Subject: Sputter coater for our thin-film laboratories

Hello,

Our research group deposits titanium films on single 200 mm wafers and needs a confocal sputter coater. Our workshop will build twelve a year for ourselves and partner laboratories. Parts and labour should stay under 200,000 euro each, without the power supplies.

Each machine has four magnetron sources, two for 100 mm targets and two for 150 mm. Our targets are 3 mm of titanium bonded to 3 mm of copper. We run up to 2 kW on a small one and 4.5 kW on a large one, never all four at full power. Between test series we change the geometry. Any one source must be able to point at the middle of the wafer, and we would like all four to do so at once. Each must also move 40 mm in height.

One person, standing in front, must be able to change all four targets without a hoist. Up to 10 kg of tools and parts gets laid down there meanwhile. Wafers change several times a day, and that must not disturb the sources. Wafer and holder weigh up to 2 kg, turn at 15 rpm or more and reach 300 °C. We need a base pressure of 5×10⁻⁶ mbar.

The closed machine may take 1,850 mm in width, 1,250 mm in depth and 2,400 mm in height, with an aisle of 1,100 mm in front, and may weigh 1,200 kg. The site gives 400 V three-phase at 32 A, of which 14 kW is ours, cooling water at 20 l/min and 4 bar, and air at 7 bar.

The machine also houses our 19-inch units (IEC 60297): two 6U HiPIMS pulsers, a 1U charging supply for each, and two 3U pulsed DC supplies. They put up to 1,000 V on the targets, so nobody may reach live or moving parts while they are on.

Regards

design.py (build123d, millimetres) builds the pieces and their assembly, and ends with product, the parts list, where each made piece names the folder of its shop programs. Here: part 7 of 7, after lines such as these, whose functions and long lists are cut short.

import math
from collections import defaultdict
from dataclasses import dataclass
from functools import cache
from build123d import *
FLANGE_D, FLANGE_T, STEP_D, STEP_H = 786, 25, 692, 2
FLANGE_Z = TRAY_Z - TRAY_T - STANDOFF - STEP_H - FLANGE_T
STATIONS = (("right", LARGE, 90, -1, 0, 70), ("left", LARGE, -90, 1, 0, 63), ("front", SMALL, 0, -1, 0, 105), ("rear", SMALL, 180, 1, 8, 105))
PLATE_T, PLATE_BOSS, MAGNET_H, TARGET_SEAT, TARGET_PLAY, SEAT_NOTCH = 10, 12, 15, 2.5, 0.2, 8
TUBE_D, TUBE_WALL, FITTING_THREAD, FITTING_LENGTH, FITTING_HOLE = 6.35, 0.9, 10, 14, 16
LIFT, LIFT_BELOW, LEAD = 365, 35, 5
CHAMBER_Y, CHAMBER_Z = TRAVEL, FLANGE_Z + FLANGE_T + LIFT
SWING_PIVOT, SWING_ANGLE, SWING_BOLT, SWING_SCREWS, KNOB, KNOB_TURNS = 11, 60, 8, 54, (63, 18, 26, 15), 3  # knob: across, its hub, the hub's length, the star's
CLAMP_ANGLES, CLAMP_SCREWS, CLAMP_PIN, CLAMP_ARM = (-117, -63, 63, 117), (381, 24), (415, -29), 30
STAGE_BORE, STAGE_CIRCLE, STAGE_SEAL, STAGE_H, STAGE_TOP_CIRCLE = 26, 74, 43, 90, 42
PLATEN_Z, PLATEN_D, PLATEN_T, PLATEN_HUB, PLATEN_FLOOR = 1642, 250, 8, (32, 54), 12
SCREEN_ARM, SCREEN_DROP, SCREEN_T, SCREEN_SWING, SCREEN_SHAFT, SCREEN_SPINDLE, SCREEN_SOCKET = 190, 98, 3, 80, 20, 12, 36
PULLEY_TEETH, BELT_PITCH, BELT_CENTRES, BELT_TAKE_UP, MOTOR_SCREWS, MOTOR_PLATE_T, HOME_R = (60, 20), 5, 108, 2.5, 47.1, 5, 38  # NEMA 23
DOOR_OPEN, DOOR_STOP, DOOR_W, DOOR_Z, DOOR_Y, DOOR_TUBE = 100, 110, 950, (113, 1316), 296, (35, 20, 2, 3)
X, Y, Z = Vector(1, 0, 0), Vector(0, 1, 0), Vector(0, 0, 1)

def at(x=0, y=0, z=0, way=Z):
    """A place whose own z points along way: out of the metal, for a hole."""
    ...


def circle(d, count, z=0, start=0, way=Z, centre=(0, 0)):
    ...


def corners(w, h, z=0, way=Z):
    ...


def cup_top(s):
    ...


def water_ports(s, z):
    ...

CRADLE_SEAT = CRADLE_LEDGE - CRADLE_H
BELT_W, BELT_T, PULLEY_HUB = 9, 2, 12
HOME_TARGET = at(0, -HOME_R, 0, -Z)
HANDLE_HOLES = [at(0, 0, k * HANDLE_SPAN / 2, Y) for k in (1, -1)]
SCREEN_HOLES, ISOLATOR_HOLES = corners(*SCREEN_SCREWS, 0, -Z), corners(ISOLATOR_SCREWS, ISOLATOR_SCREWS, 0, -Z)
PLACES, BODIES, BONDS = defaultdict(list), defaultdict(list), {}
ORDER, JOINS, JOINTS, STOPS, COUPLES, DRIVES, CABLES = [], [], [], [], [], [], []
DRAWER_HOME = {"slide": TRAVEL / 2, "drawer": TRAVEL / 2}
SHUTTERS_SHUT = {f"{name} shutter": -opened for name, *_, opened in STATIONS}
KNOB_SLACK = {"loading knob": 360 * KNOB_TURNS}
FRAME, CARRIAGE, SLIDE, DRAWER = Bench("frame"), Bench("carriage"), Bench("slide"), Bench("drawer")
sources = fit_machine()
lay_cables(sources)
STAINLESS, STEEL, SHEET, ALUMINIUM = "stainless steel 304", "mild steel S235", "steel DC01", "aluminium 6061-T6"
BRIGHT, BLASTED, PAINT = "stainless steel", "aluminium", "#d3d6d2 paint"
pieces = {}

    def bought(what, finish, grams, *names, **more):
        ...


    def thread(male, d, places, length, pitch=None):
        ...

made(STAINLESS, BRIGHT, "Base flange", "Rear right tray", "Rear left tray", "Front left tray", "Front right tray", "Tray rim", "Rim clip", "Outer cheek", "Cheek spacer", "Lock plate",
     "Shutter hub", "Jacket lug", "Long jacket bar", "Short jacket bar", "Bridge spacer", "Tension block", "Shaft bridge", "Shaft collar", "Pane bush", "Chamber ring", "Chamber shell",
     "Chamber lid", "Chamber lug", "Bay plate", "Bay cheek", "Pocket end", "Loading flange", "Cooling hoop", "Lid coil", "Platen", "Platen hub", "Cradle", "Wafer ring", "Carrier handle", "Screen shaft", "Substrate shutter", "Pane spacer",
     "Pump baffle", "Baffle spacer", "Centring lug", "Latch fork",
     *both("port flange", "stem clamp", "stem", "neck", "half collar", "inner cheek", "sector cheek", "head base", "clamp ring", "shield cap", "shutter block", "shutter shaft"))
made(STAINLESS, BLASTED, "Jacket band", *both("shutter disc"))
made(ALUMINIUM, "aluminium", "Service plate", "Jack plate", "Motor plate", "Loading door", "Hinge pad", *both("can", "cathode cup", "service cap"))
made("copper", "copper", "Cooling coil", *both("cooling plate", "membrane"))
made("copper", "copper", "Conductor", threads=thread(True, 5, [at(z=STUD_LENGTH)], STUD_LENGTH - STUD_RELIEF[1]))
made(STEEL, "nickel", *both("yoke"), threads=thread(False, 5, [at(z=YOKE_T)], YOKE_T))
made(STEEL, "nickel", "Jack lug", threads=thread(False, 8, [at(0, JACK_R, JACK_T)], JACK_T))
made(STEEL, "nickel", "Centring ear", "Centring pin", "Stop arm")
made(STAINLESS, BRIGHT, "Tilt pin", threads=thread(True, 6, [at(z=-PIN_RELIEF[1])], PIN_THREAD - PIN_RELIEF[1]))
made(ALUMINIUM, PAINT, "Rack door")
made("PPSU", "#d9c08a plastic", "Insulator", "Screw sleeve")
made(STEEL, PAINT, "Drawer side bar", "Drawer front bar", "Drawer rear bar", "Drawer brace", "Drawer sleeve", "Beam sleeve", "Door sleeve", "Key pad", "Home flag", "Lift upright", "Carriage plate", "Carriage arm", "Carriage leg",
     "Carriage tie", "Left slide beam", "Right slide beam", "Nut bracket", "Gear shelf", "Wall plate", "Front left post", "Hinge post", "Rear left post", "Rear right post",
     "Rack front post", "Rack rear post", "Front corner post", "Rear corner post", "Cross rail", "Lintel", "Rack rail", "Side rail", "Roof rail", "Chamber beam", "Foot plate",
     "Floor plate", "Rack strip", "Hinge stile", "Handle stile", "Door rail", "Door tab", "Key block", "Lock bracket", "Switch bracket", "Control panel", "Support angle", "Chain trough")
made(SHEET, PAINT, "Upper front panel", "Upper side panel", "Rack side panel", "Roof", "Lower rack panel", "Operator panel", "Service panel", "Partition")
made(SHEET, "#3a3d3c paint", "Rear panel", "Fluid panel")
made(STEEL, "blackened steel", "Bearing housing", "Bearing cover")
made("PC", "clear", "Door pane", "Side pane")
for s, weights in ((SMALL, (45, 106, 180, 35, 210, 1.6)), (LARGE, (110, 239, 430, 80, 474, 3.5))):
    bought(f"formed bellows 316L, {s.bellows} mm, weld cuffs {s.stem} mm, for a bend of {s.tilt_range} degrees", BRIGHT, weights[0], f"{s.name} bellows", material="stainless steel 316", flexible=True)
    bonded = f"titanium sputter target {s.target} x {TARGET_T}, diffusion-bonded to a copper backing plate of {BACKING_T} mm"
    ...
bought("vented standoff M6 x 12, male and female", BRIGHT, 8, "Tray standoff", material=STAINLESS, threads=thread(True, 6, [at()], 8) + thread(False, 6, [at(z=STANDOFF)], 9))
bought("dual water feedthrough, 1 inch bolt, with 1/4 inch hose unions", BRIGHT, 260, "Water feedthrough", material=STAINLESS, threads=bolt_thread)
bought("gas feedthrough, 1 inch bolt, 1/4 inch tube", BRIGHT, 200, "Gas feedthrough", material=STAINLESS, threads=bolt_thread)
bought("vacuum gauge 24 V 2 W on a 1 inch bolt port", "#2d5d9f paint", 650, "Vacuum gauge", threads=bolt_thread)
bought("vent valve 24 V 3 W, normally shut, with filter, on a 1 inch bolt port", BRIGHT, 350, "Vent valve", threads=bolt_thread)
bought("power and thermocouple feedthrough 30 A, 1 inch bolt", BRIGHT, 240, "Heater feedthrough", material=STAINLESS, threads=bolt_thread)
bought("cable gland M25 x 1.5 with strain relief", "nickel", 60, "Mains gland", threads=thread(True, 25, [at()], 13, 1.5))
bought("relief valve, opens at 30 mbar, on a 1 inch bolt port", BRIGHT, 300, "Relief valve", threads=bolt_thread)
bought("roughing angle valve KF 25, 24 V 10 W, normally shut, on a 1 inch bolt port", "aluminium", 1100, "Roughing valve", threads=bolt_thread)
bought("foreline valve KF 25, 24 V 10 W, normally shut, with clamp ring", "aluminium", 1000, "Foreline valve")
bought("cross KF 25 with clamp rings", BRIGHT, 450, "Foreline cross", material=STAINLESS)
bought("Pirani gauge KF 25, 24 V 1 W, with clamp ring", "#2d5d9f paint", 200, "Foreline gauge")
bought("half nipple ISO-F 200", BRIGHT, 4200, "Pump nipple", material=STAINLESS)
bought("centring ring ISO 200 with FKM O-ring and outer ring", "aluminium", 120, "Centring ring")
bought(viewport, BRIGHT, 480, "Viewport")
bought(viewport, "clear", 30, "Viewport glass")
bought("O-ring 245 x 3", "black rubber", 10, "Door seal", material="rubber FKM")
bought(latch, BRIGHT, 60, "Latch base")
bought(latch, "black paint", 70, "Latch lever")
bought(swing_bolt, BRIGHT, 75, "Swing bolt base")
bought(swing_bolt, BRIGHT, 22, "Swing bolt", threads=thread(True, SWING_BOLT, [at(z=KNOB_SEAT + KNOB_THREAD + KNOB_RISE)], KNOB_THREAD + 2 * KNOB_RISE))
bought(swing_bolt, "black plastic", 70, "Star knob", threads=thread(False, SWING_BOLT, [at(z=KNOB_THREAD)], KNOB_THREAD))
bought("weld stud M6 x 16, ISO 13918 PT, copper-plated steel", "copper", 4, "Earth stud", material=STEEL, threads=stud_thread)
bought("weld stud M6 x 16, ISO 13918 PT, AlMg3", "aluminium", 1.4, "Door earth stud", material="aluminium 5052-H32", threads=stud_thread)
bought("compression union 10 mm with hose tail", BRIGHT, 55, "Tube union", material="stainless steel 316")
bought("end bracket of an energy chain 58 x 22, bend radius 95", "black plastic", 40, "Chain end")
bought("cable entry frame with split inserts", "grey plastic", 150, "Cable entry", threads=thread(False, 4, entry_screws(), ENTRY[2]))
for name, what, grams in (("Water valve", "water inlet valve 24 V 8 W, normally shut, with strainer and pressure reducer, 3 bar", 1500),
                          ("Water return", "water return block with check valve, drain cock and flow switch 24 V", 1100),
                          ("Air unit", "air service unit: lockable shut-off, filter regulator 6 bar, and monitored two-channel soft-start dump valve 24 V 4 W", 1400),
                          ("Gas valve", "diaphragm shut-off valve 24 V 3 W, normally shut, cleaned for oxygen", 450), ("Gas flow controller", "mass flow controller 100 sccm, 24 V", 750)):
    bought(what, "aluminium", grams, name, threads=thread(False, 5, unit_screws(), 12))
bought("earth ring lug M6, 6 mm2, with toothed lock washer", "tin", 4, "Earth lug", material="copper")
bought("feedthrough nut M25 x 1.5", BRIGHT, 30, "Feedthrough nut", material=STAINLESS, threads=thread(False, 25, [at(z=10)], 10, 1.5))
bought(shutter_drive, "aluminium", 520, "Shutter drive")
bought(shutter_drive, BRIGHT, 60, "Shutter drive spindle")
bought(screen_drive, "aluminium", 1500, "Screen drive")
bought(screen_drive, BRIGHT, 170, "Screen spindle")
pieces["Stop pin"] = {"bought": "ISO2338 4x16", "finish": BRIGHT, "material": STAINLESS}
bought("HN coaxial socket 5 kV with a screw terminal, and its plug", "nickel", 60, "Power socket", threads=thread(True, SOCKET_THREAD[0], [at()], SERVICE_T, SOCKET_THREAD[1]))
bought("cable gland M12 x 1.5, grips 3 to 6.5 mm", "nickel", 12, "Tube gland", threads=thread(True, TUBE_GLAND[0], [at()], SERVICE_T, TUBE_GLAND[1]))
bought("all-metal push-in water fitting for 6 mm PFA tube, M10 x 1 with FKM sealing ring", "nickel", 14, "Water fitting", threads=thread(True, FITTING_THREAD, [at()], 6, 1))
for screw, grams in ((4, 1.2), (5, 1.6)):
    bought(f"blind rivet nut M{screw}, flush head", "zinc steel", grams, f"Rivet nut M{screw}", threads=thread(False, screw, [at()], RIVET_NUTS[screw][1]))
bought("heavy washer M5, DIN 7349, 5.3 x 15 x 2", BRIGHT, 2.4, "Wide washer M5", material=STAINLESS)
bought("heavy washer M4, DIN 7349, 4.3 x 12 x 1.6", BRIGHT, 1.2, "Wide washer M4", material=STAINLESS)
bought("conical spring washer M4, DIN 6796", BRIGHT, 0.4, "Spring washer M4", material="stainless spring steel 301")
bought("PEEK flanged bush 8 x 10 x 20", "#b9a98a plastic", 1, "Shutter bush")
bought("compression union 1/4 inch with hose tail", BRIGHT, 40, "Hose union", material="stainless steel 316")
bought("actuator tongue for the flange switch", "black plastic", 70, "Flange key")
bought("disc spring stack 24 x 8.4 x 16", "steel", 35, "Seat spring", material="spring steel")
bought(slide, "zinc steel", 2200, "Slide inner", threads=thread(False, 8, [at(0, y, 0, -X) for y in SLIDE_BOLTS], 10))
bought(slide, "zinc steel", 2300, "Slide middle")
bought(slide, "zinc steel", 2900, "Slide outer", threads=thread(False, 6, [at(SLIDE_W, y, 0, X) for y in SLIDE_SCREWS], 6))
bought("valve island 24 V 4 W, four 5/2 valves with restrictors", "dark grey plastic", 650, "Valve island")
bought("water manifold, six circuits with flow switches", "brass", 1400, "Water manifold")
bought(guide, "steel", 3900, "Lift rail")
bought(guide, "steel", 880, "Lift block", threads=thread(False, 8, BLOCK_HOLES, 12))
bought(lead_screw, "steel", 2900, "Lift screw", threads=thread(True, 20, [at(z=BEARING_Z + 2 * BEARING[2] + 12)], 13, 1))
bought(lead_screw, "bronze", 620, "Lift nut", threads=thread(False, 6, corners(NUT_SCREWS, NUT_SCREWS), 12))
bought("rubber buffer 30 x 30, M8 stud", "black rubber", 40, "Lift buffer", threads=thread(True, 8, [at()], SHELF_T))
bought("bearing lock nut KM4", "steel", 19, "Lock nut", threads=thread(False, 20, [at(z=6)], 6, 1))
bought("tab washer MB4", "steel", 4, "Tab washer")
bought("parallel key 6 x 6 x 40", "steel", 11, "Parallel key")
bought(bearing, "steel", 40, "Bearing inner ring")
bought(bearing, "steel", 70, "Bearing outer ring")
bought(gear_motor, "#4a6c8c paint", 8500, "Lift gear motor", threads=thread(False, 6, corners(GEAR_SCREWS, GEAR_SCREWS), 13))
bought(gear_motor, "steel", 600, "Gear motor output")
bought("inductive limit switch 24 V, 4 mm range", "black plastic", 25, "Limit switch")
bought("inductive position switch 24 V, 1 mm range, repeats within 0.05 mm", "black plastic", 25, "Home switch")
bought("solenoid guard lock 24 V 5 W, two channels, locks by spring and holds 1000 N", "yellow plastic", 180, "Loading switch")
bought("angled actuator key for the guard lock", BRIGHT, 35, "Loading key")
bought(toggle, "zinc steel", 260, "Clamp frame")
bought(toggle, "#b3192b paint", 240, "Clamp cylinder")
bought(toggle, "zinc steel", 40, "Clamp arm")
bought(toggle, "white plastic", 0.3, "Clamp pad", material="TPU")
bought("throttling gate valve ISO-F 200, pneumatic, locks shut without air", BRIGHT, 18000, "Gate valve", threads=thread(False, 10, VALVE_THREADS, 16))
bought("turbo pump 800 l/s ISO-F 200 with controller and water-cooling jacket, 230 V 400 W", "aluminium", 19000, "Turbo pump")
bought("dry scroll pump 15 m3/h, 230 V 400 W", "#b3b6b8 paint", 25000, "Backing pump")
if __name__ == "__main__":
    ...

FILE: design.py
    rotary = "magnetic-fluid rotary feedthrough with paired ball bearings and water jacket, 20 mm shaft"
    bought(rotary, BRIGHT, 1500, "Stage feedthrough", threads=thread(False, 4, circle(STAGE_TOP_CIRCLE, 4, STAGE_H, 45), 10))
    bought(rotary, BRIGHT, 600, "Stage spindle")
    bought("silicon wafer 200 mm", "dark grey", 51, "Wafer", prop=True)
    bought("radiant substrate heater 48 V 800 W with two radiation shields, thermocouple and thermal cut-out", BRIGHT, 2700, "Substrate heater")
    stepper = "stepper motor NEMA 23, 1.2 N m, 24 V 2.8 A, with encoder"
    bought(stepper, "black paint", 550, "Stage motor", threads=thread(False, 4, corners(MOTOR_SCREWS, MOTOR_SCREWS), 10))
    bought(stepper, "steel", 190, "Stage motor rotor")
    for name, teeth, bore, grams, more in (("Stage pulley", PULLEY_TEETH[0], 12, 250, thread(False, 4, [HOME_TARGET], BELT_W + 4)), ("Motor pulley", PULLEY_TEETH[1], 8, 35, [])):
        bought(f"timing pulley HTD 5M, {teeth} teeth", "aluminium", grams, name, threads=thread(False, 4, [at(bore / 2 + 7, 0, BELT_W + 4 + PULLEY_HUB / 2, X)], 7) + more)
    bought("toothed belt HTD 425-5M-9", "black rubber", 15, "Stage belt", material="rubber CR")
    bought("inductive home sensor M8, 24 V", "nickel", 20, "Home sensor", threads=thread(True, 8, [at(z=7)], 7, 1))
    bought("levelling foot M12, 80 mm", "zinc steel", 350, "Levelling foot", threads=thread(True, 12, [at(z=100)], 40))
    bought("DIN rail TS 35 x 7.5", "zinc steel", 160, "DIN rail")
    for name, what, grams in (("Main breaker", "main breaker 400 V 32 A, four poles (3P+N), with 300 mA residual-current trip, type B", 1000), ("Source breakers", "four circuit breakers 400 V 16 A, three poles each", 1500),
                              ("Branch breakers", "circuit breakers 6 A: one 400 V with three poles, four 230 V 1P+N, with neutral bar", 950), ("Earth terminals", "earth terminal block 10 mm2", 250),
                              ("Contactor", "contactor 400 V 32 A, 24 V coil", 550),
                              ("Lift inverter", "inverter 400 V 370 W with safe torque off and brake output", 1100), ("Power supply", "power supply 24 V 10 A", 900),
                              ("PLC", "PLC 24 V with digital and analogue modules", 800), ("Safety relay", "two-channel safety relay 24 V with expansion contacts", 400),
                              ("Stepper driver", "stepper driver 24 V 4 A", 280), ("Heater supply", "heater supply 48 V 20 A with temperature controller", 1600),
                              ("Cabinet valve island", "valve island 24 V 4 W for the clamps, gate valve and substrate shutter", 600)):
        bought(what + ", with rail clip", "grey plastic", grams, name)
    bought("door hinge with a stop at 110 degrees", BRIGHT, 70, "Hinge fixed leaf", "Hinge door leaf")
    bought("bow handle 120 mm", "black plastic", 90, "Door handle", threads=thread(False, 6, HANDLE_HOLES, 14))
    bought("actuator key for the guard lock", BRIGHT, 30, "Door key")
    guard = "solenoid guard lock 24 V 7 W"
    bought(guard, "black plastic", 330, "Door lock")
    bought(guard, "#c8202f plastic", 35, "Door lock cover", "Door lock head")
    bought("tongue safety switch, two contacts", "#b3192b plastic", 160, "Flange switch")
    bought("DC charging supply 400 V three-phase, 7.5 kW, output to 1000 V and 7.5 A, with interlock input, 1U", "#1b1d1d paint", 8500, "Charging supply")
    pulser = "HiPIMS pulser 6 kW, 6U"
    bought(pulser, "black paint", 24000, "Pulser")
    bought(pulser, BRIGHT, 1200, "Pulser front")
    bought(pulser, "#c8102e paint", 90, "Pulser handle")
    bought("pulsed DC supply 400 V 5 kW, 3U", "#1b1d1d paint", 22000, "Pulsed DC supply")
    pieces["Rack screw"] = {"bought": "ISO7380 M6x10", "finish": "blackened steel"}
    bought("keyboard drawer, 2U", "#3a3d40 paint", 6000, "Keyboard drawer")
    bought("touch panel PC 15 inch, 24 V 40 W", "black plastic", 4200, "Touch screen", threads=thread(False, 4, SCREEN_HOLES, 8))
    bought("main isolator switch 400 V 40 A, four poles, lockable, with earth terminal", "#2a2c2e plastic", 350, "Main isolator", threads=thread(False, 4, ISOLATOR_HOLES, 8))
    bought("emergency stop button 22 mm, two contacts", "red plastic", 60, "Stop button", threads=thread(True, 22, [at()], 14, 1.5))
    bought("reset button 22 mm", "blue plastic", 30, "Reset button", threads=thread(True, 22, [at()], 14, 1.5))
    bought("panel nut M22 x 1.5", "black plastic", 4, "Stop button nut", threads=thread(False, 22, [at(z=6)], 6, 1.5))
    # Screws in blind holes on the vacuum side are the vented kind, drawn solid
    STANDARDS = {"Cap screw": "ISO4762", "Hex bolt": "ISO4017", "Button screw": "ISO7380", "Countersunk screw": "ISO10642", "Set screw": "ISO4026",
                 "Nut": "ISO4032", "Nyloc nut": "ISO7040", "Dome nut": "DIN1587", "Washer": "ISO7089", "O-ring": "ORING"}
    for name in PLACES:
        kind, _, size = name.rpartition(" ")
        if kind in STANDARDS and name not in pieces:
            look = {"finish": "black rubber", "material": "rubber FKM"} if kind == "O-ring" else {"finish": BRIGHT, "material": STAINLESS}
            pieces[name] = {"bought": f"{STANDARDS[kind]} {size}", **look}

    def each(joint, value):
        return {f"{name} {joint}": value(size, opened) for name, size, _, _, _, opened in STATIONS}

    def cathode_water(name, s):
        inlet, outlet = (sources[name]["head"].point(*p.position) for p in water_ports(s, s.base + cup_top(s) - PLATE_BOSS - FITTING_LENGTH + 2))
        return {"of": "water", "bar": 3, "in": inlet, "out": outlet, "bore": 3.5}

    clamps = [f"clamp {k + 1}" for k in range(len(CLAMP_ANGLES))]
    product = {
        "name": "Confocal sputter coater with a drop-down source flange",
        "yearly": 12,
        "pieces": pieces,
        "bodies": dict(BODIES),
        "joins": JOINS,
        "joints": JOINTS,
        "stops": STOPS,
        "couples": COUPLES,
        "drives": DRIVES,
        "tools": [{"on": "Base flange-1", "at": [0, 0, FLANGE_Z + FLANGE_T], "payload_kg": 10}, {"on": "Platen-1", "at": [0, CHAMBER_Y, PLATEN_Z + CRADLE_SEAT], "payload_kg": 2}],

        # Supply rails
        #   400 V 3~ 32 A: mains cable 5G6 -> isolator -> main breaker, three phases and neutral through both -> two contactors in series -> source breakers, 16 A each -> both charging supplies and both pulsed DC supplies.
        #     Each phase has 6 mm2 as far as the source breakers. The PLC limits the whole draw to 14 kW. After the contactors also: branch breakers, 6 A each -> lift inverter, heater supply.
        #   230 V: main breaker -> branch breakers, 6 A each -> turbo pump (2 A), 24 V supply together with both pulsers' controls and fans (4 A), and by the third contactor, which the PLC switches, the scroll pump (2 A).
        #     Every neutral, the heater supply's too, returns by the neutral bar through the main breaker's fourth pole, and so through its residual-current core.
        #   Earth: the isolator's earth terminal -> earth terminals on the rail -> a lug each on frame, chamber lid and base flange, and the earth core of each supply cable;
        #     6 mm2 to a welded stud on each cover of the rack: operator panel, lower panel, service panel, side panel, roof and door. The control panel is earthed by the rail's screws.
        #   1000 V DC 7.5 A, twice: charging supply -> screened cable -> its pulser's capacitor bank.
        #   24 V 10 A: power supply -> PLC, safety relays, touch screen, gauges, flow controllers, valves; the stepper driver and the dump valve through the first safety relay.
        #   48 V 20 A: heater supply -> lid feedthrough -> substrate heater (17 A) and its thermocouple.
        #   Air 6 bar: air unit -> cabinet valve island, and by the left chain the drawer's valve island.
        #   Water 3 bar, 18 l/min: inlet valve -> left chain -> manifold -> four cathodes (3 l/min each) and two jackets; inlet valve -> turbo pump -> stage jacket -> lid coil -> both hoops (3 l/min).
        #   Argon, oxygen: flow controller -> shut-off valve -> left chain -> feedthrough in the base flange.
        #   Vacuum: chamber -> gate valve -> turbo pump -> foreline valve -> cross -> scroll pump; chamber -> roughing valve -> cross.
        #     Pump-down: foreline valve shut, roughing valve open to 0.1 mbar, then the other way round and the gate open. The turbo runs on behind its shut gate while the chamber is vented.
        # Motors, brakes, sensors and buttons
        #   Lift motor (0.8 A, 1.2 A peak), brake and encoder: lift inverter, one cable each. Its two limit switches and the drawer's home switch: PLC inputs.
        #     The PLC runs the lift only with the drawer within 0.5 of home and the source shutters shut, and frees the guard lock only at the foot of the stroke, where heads at any height pass under the clamps.
        #   Stage stepper (2.8 A) and encoder: stepper driver (4 A), one cable each. Home sensor: PLC input; at home the carrier's handle points to the loading door.
        #   Source shutters: drawer valve island, two tubes and a reed switch cable each, and the island's bus cable to the PLC.
        #   Clamps, gate valve and substrate shutter: cabinet valve island, two tubes each; their reed switches: PLC inputs.
        #   Vent, roughing, foreline, gas and water valves: PLC outputs. Three gauges: PLC inputs. Water flow switches: PLC inputs, which stop the sources, the heater and the turbo pump when their circuit runs dry.
        #   Cathodes: coaxial cable from a pulser (large) or DC supply (small) by the right chain to the stem's socket; the flange has an earth wire of its own.
        #     Each supply's power limit is set to its target's: 30 W/cm2, which is 2.4 kW on a small source and 5.3 kW on a large one.
        #   Stop button and the guard locks of the lower door and the loading door: first safety relay, which drops both contactors (sources, heater, lift), the stepper's supply, the inverter's torque, so that the brake closes, and the dump valve, which
        #     exhausts both valve islands. The reset button starts it again.
        #     The PLC powers a guard lock open only with all axes at rest, the supplies discharged, the chamber vented and the heater's thermocouple under 50 C.
        #   Flange switch: second safety relay, which opens the interlock loop of each charging supply, pulser and DC supply and leaves the lift free to close the flange.
        #   The pulsers and supplies have their own fans.
        "cables": CABLES,
        "order": ORDER,
        "show": [
            {"move": {**each("tilt", lambda size, opened: -10), **each("height", lambda size, opened: 25)}, "seconds": 0.8},
            {"move": {**each("tilt", lambda size, opened: 0), **each("height", lambda size, opened: 0), **KNOB_SLACK}, "seconds": 0.7},
            {"move": {**SHUTTERS_SHUT, "lift": -LIFT_BELOW, "loading latch": SWING_ANGLE}, "seconds": 0.8},
            {"move": {**DRAWER_HOME, "loading door": 90}, "seconds": 1},
            {"move": {"door": -DOOR_OPEN, "loading door": 0}, "seconds": 0.7},
            {"move": {"lift": LIFT, "loading latch": 0}, "seconds": 1},
            {"move": {**{name: 90 for name in clamps}, "loading knob": 0}, "seconds": 0.5},
            {"move": {**each("shutter", lambda size, opened: 0), "substrate shutter": SCREEN_SWING, "substrate": 360}, "seconds": 1},
        ],
        "spec": {"grams": 890000, "volts": 400, "watts": 14000, "hot": {"Substrate heater-1": 500}, "flows": [cathode_water(name, size) for name, size, *_ in STATIONS]},
    }
